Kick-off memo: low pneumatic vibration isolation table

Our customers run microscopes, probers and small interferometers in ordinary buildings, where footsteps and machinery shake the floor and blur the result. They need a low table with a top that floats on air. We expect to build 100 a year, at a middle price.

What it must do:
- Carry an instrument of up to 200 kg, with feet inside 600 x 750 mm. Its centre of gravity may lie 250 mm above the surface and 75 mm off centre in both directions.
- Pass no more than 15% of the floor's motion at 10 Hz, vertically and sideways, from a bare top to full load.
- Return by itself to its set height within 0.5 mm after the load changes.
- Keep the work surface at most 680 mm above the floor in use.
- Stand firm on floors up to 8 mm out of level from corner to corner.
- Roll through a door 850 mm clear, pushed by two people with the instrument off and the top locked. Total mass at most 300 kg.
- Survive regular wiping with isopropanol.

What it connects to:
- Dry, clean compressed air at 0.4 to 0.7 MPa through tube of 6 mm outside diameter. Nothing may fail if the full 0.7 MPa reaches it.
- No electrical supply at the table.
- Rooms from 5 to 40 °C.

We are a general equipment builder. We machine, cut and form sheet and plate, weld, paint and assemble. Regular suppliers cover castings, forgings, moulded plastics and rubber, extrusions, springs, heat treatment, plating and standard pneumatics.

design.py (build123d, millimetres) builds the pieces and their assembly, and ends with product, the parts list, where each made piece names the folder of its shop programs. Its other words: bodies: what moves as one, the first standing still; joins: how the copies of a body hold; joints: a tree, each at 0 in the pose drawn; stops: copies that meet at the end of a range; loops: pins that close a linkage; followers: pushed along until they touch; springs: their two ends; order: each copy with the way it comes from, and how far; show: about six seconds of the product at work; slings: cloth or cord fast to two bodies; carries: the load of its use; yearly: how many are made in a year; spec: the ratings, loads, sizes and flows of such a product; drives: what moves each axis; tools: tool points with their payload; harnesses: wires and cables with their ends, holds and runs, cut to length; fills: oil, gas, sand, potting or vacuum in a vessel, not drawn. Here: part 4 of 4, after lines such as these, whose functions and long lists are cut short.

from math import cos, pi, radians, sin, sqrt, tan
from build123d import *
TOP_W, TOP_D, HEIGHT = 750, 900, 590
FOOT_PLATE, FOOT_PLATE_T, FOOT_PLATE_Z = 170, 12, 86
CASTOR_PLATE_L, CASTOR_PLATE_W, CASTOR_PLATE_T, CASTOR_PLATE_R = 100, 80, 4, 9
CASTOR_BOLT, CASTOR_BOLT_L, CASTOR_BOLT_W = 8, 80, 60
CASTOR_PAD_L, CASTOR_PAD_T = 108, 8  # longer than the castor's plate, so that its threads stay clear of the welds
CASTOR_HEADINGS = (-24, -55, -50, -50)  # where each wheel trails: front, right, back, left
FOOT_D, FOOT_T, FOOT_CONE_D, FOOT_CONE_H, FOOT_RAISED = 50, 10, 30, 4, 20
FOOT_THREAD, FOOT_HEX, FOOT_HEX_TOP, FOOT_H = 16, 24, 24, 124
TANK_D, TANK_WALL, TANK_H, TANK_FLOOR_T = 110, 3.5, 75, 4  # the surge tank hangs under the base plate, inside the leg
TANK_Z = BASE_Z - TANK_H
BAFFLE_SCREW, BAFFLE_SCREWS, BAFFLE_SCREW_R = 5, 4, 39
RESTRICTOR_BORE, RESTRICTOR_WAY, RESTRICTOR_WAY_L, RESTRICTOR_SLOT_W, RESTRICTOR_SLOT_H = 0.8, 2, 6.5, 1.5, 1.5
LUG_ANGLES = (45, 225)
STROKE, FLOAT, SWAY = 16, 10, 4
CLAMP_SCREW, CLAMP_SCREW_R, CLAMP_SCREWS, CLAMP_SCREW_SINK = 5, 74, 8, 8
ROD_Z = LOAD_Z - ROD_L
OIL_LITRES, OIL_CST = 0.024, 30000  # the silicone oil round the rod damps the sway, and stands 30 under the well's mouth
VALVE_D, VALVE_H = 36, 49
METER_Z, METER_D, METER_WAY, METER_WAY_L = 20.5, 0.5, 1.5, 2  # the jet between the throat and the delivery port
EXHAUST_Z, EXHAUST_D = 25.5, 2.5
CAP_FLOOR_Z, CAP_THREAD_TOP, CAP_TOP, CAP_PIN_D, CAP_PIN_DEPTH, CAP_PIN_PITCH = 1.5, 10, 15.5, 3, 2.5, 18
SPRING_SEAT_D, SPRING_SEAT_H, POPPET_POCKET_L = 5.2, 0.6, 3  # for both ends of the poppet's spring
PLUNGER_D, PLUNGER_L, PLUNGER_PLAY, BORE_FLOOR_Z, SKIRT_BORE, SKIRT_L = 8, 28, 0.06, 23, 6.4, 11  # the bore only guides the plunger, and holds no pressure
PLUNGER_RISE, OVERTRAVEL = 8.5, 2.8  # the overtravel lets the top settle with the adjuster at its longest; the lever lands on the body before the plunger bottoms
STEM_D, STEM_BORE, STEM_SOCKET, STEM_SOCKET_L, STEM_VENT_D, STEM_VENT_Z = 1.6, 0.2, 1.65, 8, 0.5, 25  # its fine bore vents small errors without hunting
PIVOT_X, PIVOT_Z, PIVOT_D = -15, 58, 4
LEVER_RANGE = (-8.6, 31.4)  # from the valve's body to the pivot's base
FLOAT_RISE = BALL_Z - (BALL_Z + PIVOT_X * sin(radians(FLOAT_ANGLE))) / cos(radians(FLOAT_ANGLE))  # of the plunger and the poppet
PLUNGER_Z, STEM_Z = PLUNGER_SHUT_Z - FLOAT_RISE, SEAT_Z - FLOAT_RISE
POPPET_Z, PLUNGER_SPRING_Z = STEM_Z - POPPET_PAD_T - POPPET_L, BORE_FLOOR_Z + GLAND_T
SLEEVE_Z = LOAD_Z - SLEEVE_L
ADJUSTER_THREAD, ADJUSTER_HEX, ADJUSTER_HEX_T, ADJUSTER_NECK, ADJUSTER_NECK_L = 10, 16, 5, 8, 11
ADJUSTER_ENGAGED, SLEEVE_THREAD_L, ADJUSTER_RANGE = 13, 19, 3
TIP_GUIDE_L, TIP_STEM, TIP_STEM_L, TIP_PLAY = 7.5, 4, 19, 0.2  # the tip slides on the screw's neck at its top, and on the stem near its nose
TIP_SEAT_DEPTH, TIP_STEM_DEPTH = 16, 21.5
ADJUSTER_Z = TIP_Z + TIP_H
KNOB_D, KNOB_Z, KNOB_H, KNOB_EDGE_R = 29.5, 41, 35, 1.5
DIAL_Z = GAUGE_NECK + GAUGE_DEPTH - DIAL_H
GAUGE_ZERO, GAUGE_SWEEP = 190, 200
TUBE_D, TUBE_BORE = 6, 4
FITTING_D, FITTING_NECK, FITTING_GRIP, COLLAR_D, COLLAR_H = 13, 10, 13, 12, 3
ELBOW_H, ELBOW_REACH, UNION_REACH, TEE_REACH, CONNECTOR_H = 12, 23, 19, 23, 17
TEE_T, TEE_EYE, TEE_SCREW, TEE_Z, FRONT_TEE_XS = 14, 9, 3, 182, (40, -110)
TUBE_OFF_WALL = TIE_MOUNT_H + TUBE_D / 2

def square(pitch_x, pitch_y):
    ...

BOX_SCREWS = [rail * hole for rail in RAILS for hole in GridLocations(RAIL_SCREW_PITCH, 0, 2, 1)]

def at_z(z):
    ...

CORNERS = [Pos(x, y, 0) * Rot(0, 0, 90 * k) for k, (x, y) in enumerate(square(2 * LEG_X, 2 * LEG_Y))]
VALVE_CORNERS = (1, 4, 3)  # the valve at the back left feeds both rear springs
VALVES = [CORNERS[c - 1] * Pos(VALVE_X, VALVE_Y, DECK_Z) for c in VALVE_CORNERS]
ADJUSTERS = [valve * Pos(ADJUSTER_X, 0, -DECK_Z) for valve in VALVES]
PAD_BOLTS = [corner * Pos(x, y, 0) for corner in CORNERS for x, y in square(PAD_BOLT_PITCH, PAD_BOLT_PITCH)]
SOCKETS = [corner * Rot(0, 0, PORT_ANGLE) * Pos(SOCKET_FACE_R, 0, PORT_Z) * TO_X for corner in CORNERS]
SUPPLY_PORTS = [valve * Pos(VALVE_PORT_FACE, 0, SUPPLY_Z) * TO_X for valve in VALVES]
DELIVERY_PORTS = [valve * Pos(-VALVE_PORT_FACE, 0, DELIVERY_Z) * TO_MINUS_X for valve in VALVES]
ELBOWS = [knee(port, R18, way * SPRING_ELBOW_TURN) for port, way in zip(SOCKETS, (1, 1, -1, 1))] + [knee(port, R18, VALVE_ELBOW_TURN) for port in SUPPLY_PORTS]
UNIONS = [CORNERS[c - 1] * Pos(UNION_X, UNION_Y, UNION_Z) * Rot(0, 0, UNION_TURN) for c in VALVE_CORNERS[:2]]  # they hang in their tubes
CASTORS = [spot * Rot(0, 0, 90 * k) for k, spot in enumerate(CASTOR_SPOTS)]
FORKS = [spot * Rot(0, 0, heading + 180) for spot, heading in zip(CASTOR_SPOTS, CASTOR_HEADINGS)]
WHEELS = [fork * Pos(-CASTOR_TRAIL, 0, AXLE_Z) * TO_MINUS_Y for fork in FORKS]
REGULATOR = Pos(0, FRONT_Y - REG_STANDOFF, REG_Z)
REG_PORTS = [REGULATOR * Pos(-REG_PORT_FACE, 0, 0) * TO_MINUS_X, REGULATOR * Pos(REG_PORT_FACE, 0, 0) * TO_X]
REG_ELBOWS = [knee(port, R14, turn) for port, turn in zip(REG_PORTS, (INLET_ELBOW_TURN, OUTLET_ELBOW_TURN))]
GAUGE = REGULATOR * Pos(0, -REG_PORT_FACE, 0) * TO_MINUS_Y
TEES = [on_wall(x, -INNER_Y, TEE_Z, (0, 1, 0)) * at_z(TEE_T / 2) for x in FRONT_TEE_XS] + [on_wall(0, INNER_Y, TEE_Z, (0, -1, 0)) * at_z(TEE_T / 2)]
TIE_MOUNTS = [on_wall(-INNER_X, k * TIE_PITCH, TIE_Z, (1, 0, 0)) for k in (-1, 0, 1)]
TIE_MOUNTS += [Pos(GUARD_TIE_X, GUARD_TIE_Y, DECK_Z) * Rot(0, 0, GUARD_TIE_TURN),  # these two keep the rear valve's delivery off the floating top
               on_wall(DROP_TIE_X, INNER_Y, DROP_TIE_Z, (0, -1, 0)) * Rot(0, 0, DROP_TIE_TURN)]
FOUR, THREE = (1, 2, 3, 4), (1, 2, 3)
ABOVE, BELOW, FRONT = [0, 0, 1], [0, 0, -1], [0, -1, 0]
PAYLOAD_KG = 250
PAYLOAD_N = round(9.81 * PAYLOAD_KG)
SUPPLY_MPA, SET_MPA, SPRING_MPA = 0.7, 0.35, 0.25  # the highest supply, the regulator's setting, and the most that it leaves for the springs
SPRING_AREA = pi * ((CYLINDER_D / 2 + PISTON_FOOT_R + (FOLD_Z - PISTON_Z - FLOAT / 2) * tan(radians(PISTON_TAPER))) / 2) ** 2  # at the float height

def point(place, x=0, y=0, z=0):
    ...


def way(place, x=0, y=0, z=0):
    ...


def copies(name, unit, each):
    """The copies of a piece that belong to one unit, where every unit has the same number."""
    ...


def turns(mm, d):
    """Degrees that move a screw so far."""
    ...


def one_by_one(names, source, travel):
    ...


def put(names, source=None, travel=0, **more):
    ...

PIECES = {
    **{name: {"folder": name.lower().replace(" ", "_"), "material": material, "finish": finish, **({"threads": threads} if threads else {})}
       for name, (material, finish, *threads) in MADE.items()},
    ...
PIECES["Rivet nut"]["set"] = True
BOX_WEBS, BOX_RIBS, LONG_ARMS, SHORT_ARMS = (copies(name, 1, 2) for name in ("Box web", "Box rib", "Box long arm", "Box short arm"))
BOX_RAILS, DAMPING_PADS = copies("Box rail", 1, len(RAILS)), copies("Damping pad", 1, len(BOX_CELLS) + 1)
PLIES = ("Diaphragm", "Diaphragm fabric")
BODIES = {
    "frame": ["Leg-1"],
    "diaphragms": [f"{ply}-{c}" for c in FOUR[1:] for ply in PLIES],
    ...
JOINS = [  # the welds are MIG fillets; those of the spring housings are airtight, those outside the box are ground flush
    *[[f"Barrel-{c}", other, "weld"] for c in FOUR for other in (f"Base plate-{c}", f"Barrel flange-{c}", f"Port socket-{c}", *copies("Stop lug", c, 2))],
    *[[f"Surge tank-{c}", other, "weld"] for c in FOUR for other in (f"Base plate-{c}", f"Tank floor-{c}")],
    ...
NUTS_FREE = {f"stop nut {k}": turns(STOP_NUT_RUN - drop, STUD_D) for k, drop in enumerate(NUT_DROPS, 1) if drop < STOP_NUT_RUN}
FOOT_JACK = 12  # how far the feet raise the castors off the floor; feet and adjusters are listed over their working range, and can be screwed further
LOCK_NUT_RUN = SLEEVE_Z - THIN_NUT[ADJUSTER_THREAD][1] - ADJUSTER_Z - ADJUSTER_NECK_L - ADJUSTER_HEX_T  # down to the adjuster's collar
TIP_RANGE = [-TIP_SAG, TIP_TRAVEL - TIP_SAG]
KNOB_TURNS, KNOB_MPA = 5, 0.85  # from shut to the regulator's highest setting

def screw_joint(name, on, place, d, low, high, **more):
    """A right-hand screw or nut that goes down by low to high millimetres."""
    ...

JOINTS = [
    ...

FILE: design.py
    *[joint for v, valve, adjuster in zip(THREE, VALVES, ADJUSTERS) for joint in (
        {"name": f"lever {v}", "type": "hinge", "on": "frame", "moves": f"lever {v}", "at": point(valve, PIVOT_X, 0, PIVOT_Z), "axis": way(valve, y=-1), "range": LEVER_RANGE},
        {"name": f"plunger {v}", "type": "slide", "on": "frame", "moves": f"plunger {v}", "at": point(valve, z=PLUNGER_Z), "axis": ABOVE, "range": [-OVERTRAVEL, PLUNGER_RISE]},
        {"name": f"poppet {v}", "type": "slide", "on": "frame", "moves": f"poppet {v}", "at": point(valve, z=POPPET_Z), "axis": ABOVE, "range": [-OVERTRAVEL, FLOAT_RISE]},
        screw_joint(f"adjuster {v}", "top", adjuster * at_z(SLEEVE_Z), ADJUSTER_THREAD, -ADJUSTER_RANGE, ADJUSTER_RANGE,
                    after={f"adjuster nut {v}": turns(ADJUSTER_RANGE, ADJUSTER_THREAD)}, holds_by=[f"Adjuster lock nut-{v}", f"Adjuster sleeve-{v}"]),
        {"name": f"tip {v}", "type": "slide", "on": f"adjuster {v}", "moves": f"tip {v}", "at": point(adjuster, z=ADJUSTER_Z), "axis": ABOVE, "range": TIP_RANGE},
        screw_joint(f"adjuster nut {v}", f"adjuster {v}", adjuster * at_z(SLEEVE_Z), ADJUSTER_THREAD, 0, LOCK_NUT_RUN))],
    *[joint for c, corner, fork, wheel in zip(FOUR, CORNERS, FORKS, WHEELS) for joint in (
        {"name": f"swivel {c}", "type": "hinge", "on": "frame", "moves": f"fork {c}", "at": point(fork), "axis": ABOVE},
        {"name": f"wheel {c}", "type": "hinge", "on": f"fork {c}", "moves": f"wheel {c}", "at": point(wheel), "axis": way(wheel, z=1)},
        screw_joint(f"foot {c}", "frame", corner * at_z(FOOT_PLATE_Z), FOOT_THREAD, 0, FOOT_RAISED + FOOT_JACK, holds_by=[f"Foot lock nut-{c}", f"Foot plate-{c}"]),
        screw_joint(f"foot nut {c}", f"foot {c}", corner * at_z(FOOT_PLATE_Z), FOOT_THREAD, -FOOT_RAISED - FOOT_JACK, 0,
                    after={f"foot {c}": turns(FOOT_RAISED + FOOT_JACK, FOOT_THREAD)}))],
    # The knob is pulled up to turn it and pushed down to lock it; only the turn is listed
    {"name": "knob", "type": "hinge", "on": "frame", "moves": "knob", "at": point(REGULATOR, z=KNOB_Z), "axis": BELOW, "range": [0, 360 * KNOB_TURNS],
     "holds_by": ["Regulator knob-1", "Regulator bonnet-1"]},
    {"name": "pointer", "type": "hinge", "on": "frame", "moves": "pointer", "at": point(GAUGE, z=DIAL_Z), "axis": way(GAUGE, z=-1), "range": [0, GAUGE_SWEEP], "holds_by": "load"},
]

STOPS = [
    {"joint": "lift", "at": 0, "between": ["Load plate-1", "Clamp ring-1"]},
    {"joint": "lift", "at": STROKE, "between": ["Limit cup-1", "Roof ring-1"]},
    *[{"joint": joint, "at": at, "between": ["Stop stud-1", "Stop lug-1"]} for joint in ("sway x", "sway y") for at in (-SWAY, SWAY)],
    *[{"joint": f"lever {v}", "at": at, "between": [f"Valve lever-{v}", f"{stop}-{v}"]} for v in THREE for at, stop in zip(LEVER_RANGE, ("Valve body", "Pivot block"))],
    *[{"joint": f"poppet {v}", "at": FLOAT_RISE, "between": [f"Poppet pad-{v}", f"Valve body-{v}"]} for v in THREE],
    *[{"joint": f"tip {v}", "at": at, "between": [f"Tip pin-{v}", f"Adjuster screw-{v}"]} for v in THREE for at in TIP_RANGE],
]
FOLLOWERS = [follower for v in THREE for follower in (
    {"joint": f"lever {v}", "between": [f"Valve lever-{v}", f"Adjuster tip-{v}"], "toward": 1},
    {"joint": f"plunger {v}", "between": [f"Valve plunger-{v}", f"Valve lever-{v}"], "toward": 1},
    {"joint": f"poppet {v}", "between": [f"Poppet pad-{v}", f"Valve stem-{v}"], "toward": 1})]
SPRINGS = [spring for v, valve, adjuster in zip(THREE, VALVES, ADJUSTERS) for spring in (
    {"copy": f"Plunger spring-{v}", "from": ["frame", point(valve, z=PLUNGER_SPRING_Z)], "to": [f"plunger {v}", point(valve, z=PLUNGER_Z + SKIRT_L)]},
    {"copy": f"Poppet spring-{v}", "from": ["frame", point(valve, z=CAP_FLOOR_Z)], "to": [f"poppet {v}", point(valve, z=POPPET_Z + POPPET_POCKET_L)]},
    {"copy": f"Tip spring-{v}", "from": [f"adjuster {v}", point(adjuster, z=ADJUSTER_Z - TIP_GUIDE_L)], "to": [f"tip {v}", point(adjuster, z=ADJUSTER_Z - TIP_SEAT_DEPTH)]})]
# Each load rod's crown stands in the pocket of a piston's well, and swings the well with it.
LOOPS = [{"between": [f"piston {c}", "top"], "type": "slot", "at": point(corner, z=ROD_Z), "axis": axis, "along": ABOVE} for c, corner in zip(FOUR, CORNERS) for axis in ([1, 0, 0], [0, 1, 0])]


def frame_steps():
    inward = [way(castor, y=1) for castor in CASTORS]
    return [
        put("Front beam-1"), put("Leg-1", [1, 0, 0], 20), put("Leg-4", [-1, 0, 0], 20), put(["Side beam-1", "Side beam-2"], inward[0], 20),
        put(["Leg-2", "Leg-3"], inward[0], 20), put("Rear beam-1", inward[0], 140),
        *[step for c in FOUR for step in ({"group": f"sole {c}", "steps": [put(f"Foot plate-{c}"), put(f"Foot boss-{c}", ABOVE, 10)]}, put(f"@sole {c}", BELOW, 20))],
        put(copies("Cap plate", 1, 4), ABOVE, 20),
        put(copies("Castor bar", 1, 8), BELOW, 80), put(copies("Castor pad", 1, 4), BELOW, 80),
        *[put([f"Castor {part}-{c}" for part in ("plate", "fork", "wheel", "tyre")], BELOW, 60) for c in FOUR],
        *[put(bolt, path=[[0, 0, -CASTOR_PLATE_T - CASTOR_PAD_T - 0.4], way(castor, 1.5 * x, 1.5 * y)]) for c, castor in zip(FOUR, CASTORS)
          for bolt, (x, y) in zip(copies("Castor bolt", c, 4), square(CASTOR_BOLT_L, CASTOR_BOLT_W))],
        *[step for c in FOUR for step in ({"group": f"foot {c}", "steps": [put(f"Levelling foot-{c}"), put(f"Foot lock nut-{c}", ABOVE, 70)]}, put(f"@foot {c}", BELOW, 65))],
    ]


def spring_steps(c):
    corner, port = CORNERS[c - 1], way(SOCKETS[c - 1], z=1)
    sleeve = [step for v, at in zip(THREE, VALVE_CORNERS) if at == c for step in (
        {"group": f"sleeve {v}", "steps": [put(f"Adjuster sleeve-{v}"), put(f"Sleeve stud-{v}", ABOVE, 15)]}, put(f"@sleeve {v}", BELOW, 10),
        {"group": f"adjuster {v}", "steps": [put(f"Adjuster screw-{v}"), put(f"Adjuster lock nut-{v}", ABOVE, 20),
                                             put(f"Tip spring-{v}", BELOW, 15), put(f"Adjuster tip-{v}", BELOW, 22), put(f"Tip pin-{v}", way(corner, y=-1), 20)]},
        put(f"@adjuster {v}", BELOW, 15))]
    valve = [step for v, at in zip(THREE, VALVE_CORNERS) if at == c for step in valve_steps(v)]
    housing = [
            put(f"Barrel-{c}"), put(f"Port socket-{c}", port, 20),
            *[put(lug, way(corner * Rot(0, 0, angle), x=1), 20) for lug, angle in zip(copies("Stop lug", c, 2), LUG_ANGLES)],
            *[put(rib, way(corner * Rot(0, 0, angle), x=1), 20) for rib, angle in zip(copies("Lug rib", c, 2), LUG_ANGLES)],
            put(f"Base plate-{c}", BELOW, 20), put(f"Surge tank-{c}", BELOW, 20), put(f"Tank floor-{c}", BELOW, 20), put(f"Barrel flange-{c}", ABOVE, 20),
            {"group": f"baffle {c}", "steps": [put(f"Damping orifice-{c}"), put(f"Capillary-{c}", BELOW, 15), put(f"Baffle-{c}", BELOW, 60)]},
            *[put(name, path=[[0, 0, 55], way(SOCKETS[c - 1], z=-4), [0, 0, 145]]) for name in (f"Baffle gasket-{c}", f"@baffle {c}")],
            put(copies("Baffle screw", c, BAFFLE_SCREWS), ABOVE, 155), put(f"Feed restrictor-{c}", port, 22), put([f"Elbow stud-{c}", f"Elbow-{c}"], port, 10)]
    cartridge = [
            put(f"Piston-{c}"), put(f"Cup dowel-{c}", BELOW, 10),
            {"group": f"diaphragm {c}", "steps": [put(f"Diaphragm fabric-{c}"), put(f"Diaphragm-{c}", BELOW, 45)]},
            put(f"@diaphragm {c}", BELOW, 45), put(f"Roof ring-{c}", BELOW, 45), put(f"Limit cup-{c}", BELOW, 30),
            {"group": f"well {c}", "steps": [put(f"Piston well-{c}"), put(f"Rod seat-{c}", ABOVE, 125), put(f"Well O-ring-{c}", ABOVE, 25)]},
            put(f"@well {c}", BELOW, 30), put(f"Clamp ring-{c}", ABOVE, 20),
            put(copies("Clamp screw", c, CLAMP_SCREWS), ABOVE, 25), put(f"Flange O-ring-{c}", BELOW, 140)]
    return [
        {"group": f"air spring {c}", "steps": [*housing, {"group": f"cartridge {c}", "steps": cartridge}, put(f"@cartridge {c}", ABOVE, 140),
                                               *one_by_one(copies("Flange screw", c, 4), BELOW, 32)]},
        put(f"@air spring {c}", ABOVE, 85), *[put(copies(name, c, 4), ABOVE, 30) for name in ("Base washer", "Base lock washer", "Base screw")],
        *valve,
        {"group": f"load plate {c}", "steps": [put(f"Load plate-{c}"), put(f"Spring guard-{c}", BELOW, 20), put(copies("Stop stud", c, 2), BELOW, 16), put(copies("Stud lock nut", c, 2), ABOVE, 10),
                                               put(f"Load rod-{c}", BELOW, 10), put(f"Rod screw-{c}", ABOVE, 25), *sleeve]},
        put(f"@load plate {c}", ABOVE, 155), *one_by_one(copies("Stop nut", c, 2), BELOW, 26),
    ]


def valve_steps(v):
    valve = VALVES[v - 1]
    return [
        {"group": f"valve {v}", "steps": [
            put(f"Valve body-{v}"), put(f"Valve foot-{v}", BELOW, 10),
            {"group": f"cap {v}", "steps": [
                put(f"Valve cap-{v}"), put(f"Cap O-ring-{v}", ABOVE, 10), put(f"Poppet spring-{v}", ABOVE, 18),
                {"group": f"poppet {v}", "steps": [put(f"Poppet-{v}"), put(f"Poppet pad-{v}", ABOVE, 5)]}, put(f"@poppet {v}", ABOVE, 15)]},
            put(f"@cap {v}", BELOW, 20), *one_by_one([f"{name}-{v}" for name in ("Stem O-ring", "Stem gland", "Plunger spring", "Plunger wiper")], ABOVE, 30),
            {"group": f"plunger {v}", "steps": [put(f"Valve plunger-{v}"), put(f"Valve stem-{v}", BELOW, 22)]}, put(f"@plunger {v}", ABOVE, 42),
            put(f"Pivot block-{v}", ABOVE, 10), put(copies("Pivot screw", v, 2), ABOVE, 12),
            put(f"Valve lever-{v}", ABOVE, 12), put(f"Pivot pin-{v}", way(valve, y=-1), 15),
            put([f"Elbow stud-{4 + v}", f"Elbow-{4 + v}"], way(valve, x=1), 10), put([f"Connector-{v}", f"Connector collar-{v}"], way(valve, x=-1), 10)]},
        put(f"@valve {v}", way(valve, y=-1), 50), put(copies("Valve washer", v, 2), ABOVE, 10), put(copies("Valve screw", v, 2), ABOVE, 14),
    ]


# Thread locker goes on the castor bolts, the piston wells, both ends of the sleeve studs and the rod and pivot screws. Pipe threads, damping orifices and baffle screws get sealant.
# A well is tightened to 40 N m against a face spanner in its piston, and a sleeve to 25 N m by its flats. The wells get their oil before the load rods go in.
# The valves' plungers, wipers and O-rings get a film of PFPE grease; the seats and the stems' bores stay dry.
ORDER = [
    *frame_steps(),
    *[step for c in FOUR for step in spring_steps(c)],
    *[step for k, tee_place in enumerate(TEES, 1) for step in (put(f"Tee-{k}", way(tee_place, z=1), 20), put(f"Tee screw-{k}", way(tee_place, z=1), 25))],
    *[put(f"Tie mount-{k}", way(mount, z=1), 20) for k, mount in enumerate(TIE_MOUNTS, 1)],
    put("Nameplate-1", FRONT, 30), *one_by_one(copies("Union", 1, 2), ABOVE, 20),
    put(copies("Rivet nut", 1, 2), FRONT, 15), put("Regulator bracket-1", FRONT, 30), put(copies("Bracket screw", 1, 2), FRONT, 20),
    {"group": "regulator", "steps": [
        put(["Regulator body-1", "Regulator bonnet-1", "Regulator knob-1", "Filter bowl-1"]), put(copies("Bonnet screw", 1, 4), ABOVE, 20),
        put([f"Gauge {part}-1" for part in ("stem", "case", "dial", "pointer", "cover")], FRONT, 10),
        *[put([f"Regulator elbow stud-{k}", f"Regulator elbow-{k}"], way(port, z=1), 10) for k, port in enumerate(REG_PORTS, 1)]]},
    put("@regulator", BELOW, 60), put("Panel nut-1", ABOVE, 60),
    {"group": "top", "steps": [
        put(BOX_RIBS), *[put(name, [side, 0, 0], travel) for names, travel in ((BOX_WEBS, 20), (SHORT_ARMS, 40)) for name, side in zip(names, (1, -1))],
        *[put(arm, [0, side, 0], 40) for arm, side in zip(LONG_ARMS, (-1, 1))], put("Box floor-1", BELOW, 20), put(BOX_RAILS, ABOVE, 20), put(DAMPING_PADS, ABOVE, 160),
        put("Top plate-1", ABOVE, 160), put(copies("Box screw", 1, len(BOX_SCREWS)), ABOVE, 190)]},
    put("@top", ABOVE, 160),
    *[put(f"Top screw-{k}", path=[[0, 0, -130], way(bolt, x=220)]) if k % 4 == 3 else put(f"Top screw-{k}", BELOW, 22) for k, bolt in enumerate(PAD_BOLTS, 1)],
    put("Face sheet-1", ABOVE, 400), put(copies("Face screw", 1, 6), ABOVE, 420),
]


def mouth(copy, place, x=0, y=0, z=0):
    """The collar of a push-in fitting, which lies at x, y, z from its origin."""
    reach = abs(x + y + z)
    return {"on": copy, "by": "fitting", "at": point(place, x, y, z), "out": way(place, x / reach, y / reach, z / reach)}


def tube(name, start, end, run, holds=None):
    return {"name": name, "after": "Panel nut-1", "ends": {"a": start, "b": end}, "holds": holds or {}, "runs": [["a", *run, "b"]],
            "cables": [{"kind": "black PU hose 6x4", "d": TUBE_D, "from": "a", "to": "b"}]}


SPRING_IN = [mouth(f"Elbow-{c}", ELBOWS[c - 1], ELBOW_REACH) for c in FOUR]
VALVE_IN = [mouth(f"Elbow-{4 + v}", ELBOWS[3 + v], ELBOW_REACH) for v in THREE]
VALVE_OUT = [mouth(f"Connector collar-{v}", DELIVERY_PORTS[v - 1], z=CONNECTOR_H + COLLAR_H) for v in THREE]
TEE_RIGHT, TEE_LEFT, TEE_UP = ([mouth(f"Tee-{k}", TEES[k - 1], *arm) for k in THREE] for arm in ((TEE_REACH, 0), (-TEE_REACH, 0), (0, TEE_REACH)))
TIES = {f"t{k}": {"tie": f"Tie mount-{k}", "at": point(mount, z=TUBE_OFF_WALL), "along": way(mount, x=1)} for k, mount in enumerate(TIE_MOUNTS, 1)}

# There are no electrics. Air at 0.35 to 0.7 MPa enters the regulator's left elbow, in 6 mm tube. Two tees share it among the three valves.
# The front valves feed one spring each, the rear valve both rear springs; every valve exhausts through the hole in its side.
HARNESSES = [
    tube("Main supply", mouth("Regulator elbow-2", REG_ELBOWS[1], ELBOW_REACH), TEE_UP[0], [285, *[[FRONT_TEE_XS[0], y, z] for y, z in ((-402, 297), (-350, 326), (-295, 312), (-280, 270))]]),
    tube("Front supply", TEE_RIGHT[0], TEE_LEFT[1], [105]),
    tube("Right valve supply", TEE_LEFT[0], VALVE_IN[0], [535, [150, -255, 225], [205, -222, 325], [265, -215, 385], [315, -252, 396], [345, -323, 396]]),
    tube("Left valve supply", TEE_UP[1], VALVE_IN[1], [455, [-110, -283, 270], [-112, -290, 305], [-118, -312, 325], [-150, -385, 352], [-170, -435, 368], [-210, -449, 374], [-275, -440, 396]]),
    tube("Rear valve supply", TEE_RIGHT[1], VALVE_IN[2], [148, [-190, -250, 184], "t1", 187, "t2", 187, "t3", 495, [-214, 240, 235], [-216, 225, 320], [-265, 212, 385], [-315, 252, 396], [-345, 323, 396]],
         {name: TIES[name] for name in ("t1", "t2", "t3")}),
    *[tube(f"{side} valve delivery", VALVE_OUT[k], {**mouth(f"Union-{k + 1}", UNIONS[k], UNION_REACH), "drawn": f"Union-{k + 1}"}, [84]) for k, side in enumerate(("Right", "Left"))],
    *[tube(f"{side} spring feed", mouth(f"Union-{k + 1}", UNIONS[k], -UNION_REACH), SPRING_IN[VALVE_CORNERS[k] - 1], [84]) for k, side in enumerate(("Right", "Left"))],
    tube("Rear valve delivery", VALVE_OUT[2], TEE_UP[2], [94, "t4", 270, [-110, 340, 372], [-45, 292, 325], "t5", 69], {name: TIES[name] for name in ("t4", "t5")}),
    tube("Rear right spring feed", TEE_RIGHT[2], SPRING_IN[1], [420, [130, 262, 215], [205, 228, 325], [240, 230, 395]]),
    tube("Rear left spring feed", TEE_LEFT[2], SPRING_IN[2], [420, [-130, 262, 215], [-195, 240, 325], [-235, 232, 400]]),
]

SET_GAUGE, SET_KNOB = GAUGE_SWEEP * SET_MPA, round(360 * KNOB_TURNS * SET_MPA / KNOB_MPA)

# The top floats on 0.07 MPa empty and on 0.18 MPa under its payload. The valves hold its height within 0.2, and use no air while it stands there.
# They restore it in 30 s when the whole payload comes, and in 70 s when it goes.
# It resonates at about 2.6 and 1.9 Hz vertically and 1.8 Hz sideways, and keeps out 91 and 95% of a floor's motion of 2 microns at 10 Hz. These are design values
product = {
    "name": "Pneumatic vibration isolation table",
    "yearly": 100,
    "pieces": PIECES,
    "bodies": BODIES,
    "joins": JOINS,
    "joints": JOINTS,
    "stops": STOPS,
    "followers": FOLLOWERS,
    "springs": SPRINGS,
    "loops": LOOPS,
    # A rolling diaphragm, clamped at rim and centre; the limit cup stops the piston before it is taut
    "slings": [[f"{ply}-{c}", "frame", f"piston {c}"] for c in FOUR for ply in PLIES],
    "drives": [{"joint": "lift", "by": ["Barrel-1", "Piston-1"], "rated": round(4 * SPRING_AREA * SPRING_MPA), "peak": round(4 * SPRING_AREA * SET_MPA), "speed": 8, "brake": False}],
    "tools": [{"on": "Face sheet-1", "at": [0, 0, HEIGHT], "payload_kg": PAYLOAD_KG}],
    "carries": [{"on": ["Face sheet-1"], "newtons": PAYLOAD_N}],
    "fills": [{"in": f"Piston well-{c}", "of": f"silicone oil, {OIL_CST} cSt, low volatility", "litres": OIL_LITRES} for c in FOUR],
    "harnesses": HARNESSES,
    "order": ORDER,
    "show": [
        {"move": {name: angle for c, heading in zip(FOUR, CASTOR_HEADINGS) for name, angle in ((f"swivel {c}", -90 - heading), (f"wheel {c}", -90))}, "seconds": 0.6},
        {"move": {**{f"foot {c}": turns(FOOT_RAISED, FOOT_THREAD) for c in FOUR}, **NUTS_FREE}, "seconds": 1},
        {"move": {**{f"foot nut {c}": turns(-FOOT_RAISED, FOOT_THREAD) for c in FOUR}, "knob": SET_KNOB, "pointer": SET_GAUGE}, "seconds": 0.7},
        {"move": {"lift": STROKE - 1}, "seconds": 1},
        {"move": {"lift": FLOAT - 4}, "seconds": 0.5},
        {"move": {"lift": FLOAT}, "seconds": 0.5},
        {"move": {"sway x": SWAY - 1}, "seconds": 0.3},
        {"move": {"sway x": 1 - SWAY}, "seconds": 0.4},
        {"move": {"sway x": 0, "sway y": SWAY - 1}, "seconds": 0.4},
        {"move": {"sway y": 1 - SWAY}, "seconds": 0.4},
        {"move": {"sway y": 0}, "seconds": 0.3},
    ],
    "spec": {
        "size": [TOP_W, TOP_D, HEIGHT],  # the top; the gauge stands out in front of it, the face screws' heads above it
        "grams": 271000,
        "bar": 10 * SUPPLY_MPA,
        "range_c": [5, 40],
        "mates": [["Regulator body-1", "Rc1/4", point(REG_PORTS[0]), way(REG_PORTS[0], z=1)],
                  ["Regulator elbow-1", "push-in 6", point(REG_ELBOWS[0], ELBOW_REACH), way(REG_ELBOWS[0], x=1)]],
        "loads": [{"on": "Face sheet-1", "newtons": PAYLOAD_N, "way": BELOW, "at": [0, 0, HEIGHT]},
                  {"in": "Barrel-1", "bar": 10 * SUPPLY_MPA}, {"in": "Valve body-1", "bar": 10 * SUPPLY_MPA}],
        "flows": [
            {"of": "air", "bar": 10 * SET_MPA, "in": point(SUPPLY_PORTS[0]), "out": point(DELIVERY_PORTS[0]), "bore": METER_D,
             "open": {"lift": 0}, "shut": {**NUTS_FREE, "lift": FLOAT + 1}},
            {"of": "air", "bar": 10 * SPRING_MPA, "in": point(DELIVERY_PORTS[0]), "out": point(VALVES[0], 0, VALVE_D / 2 - 1, EXHAUST_Z), "bore": STEM_BORE,
             "open": {**NUTS_FREE, "lift": STROKE}, "shut": {"lift": 0}},
            {"of": "air", "bar": 10 * SPRING_MPA, "in": point(SOCKETS[0]), "out": point(CORNERS[0], z=TANK_Z + TANK_H / 2), "bore": RESTRICTOR_BORE}],
    },
}
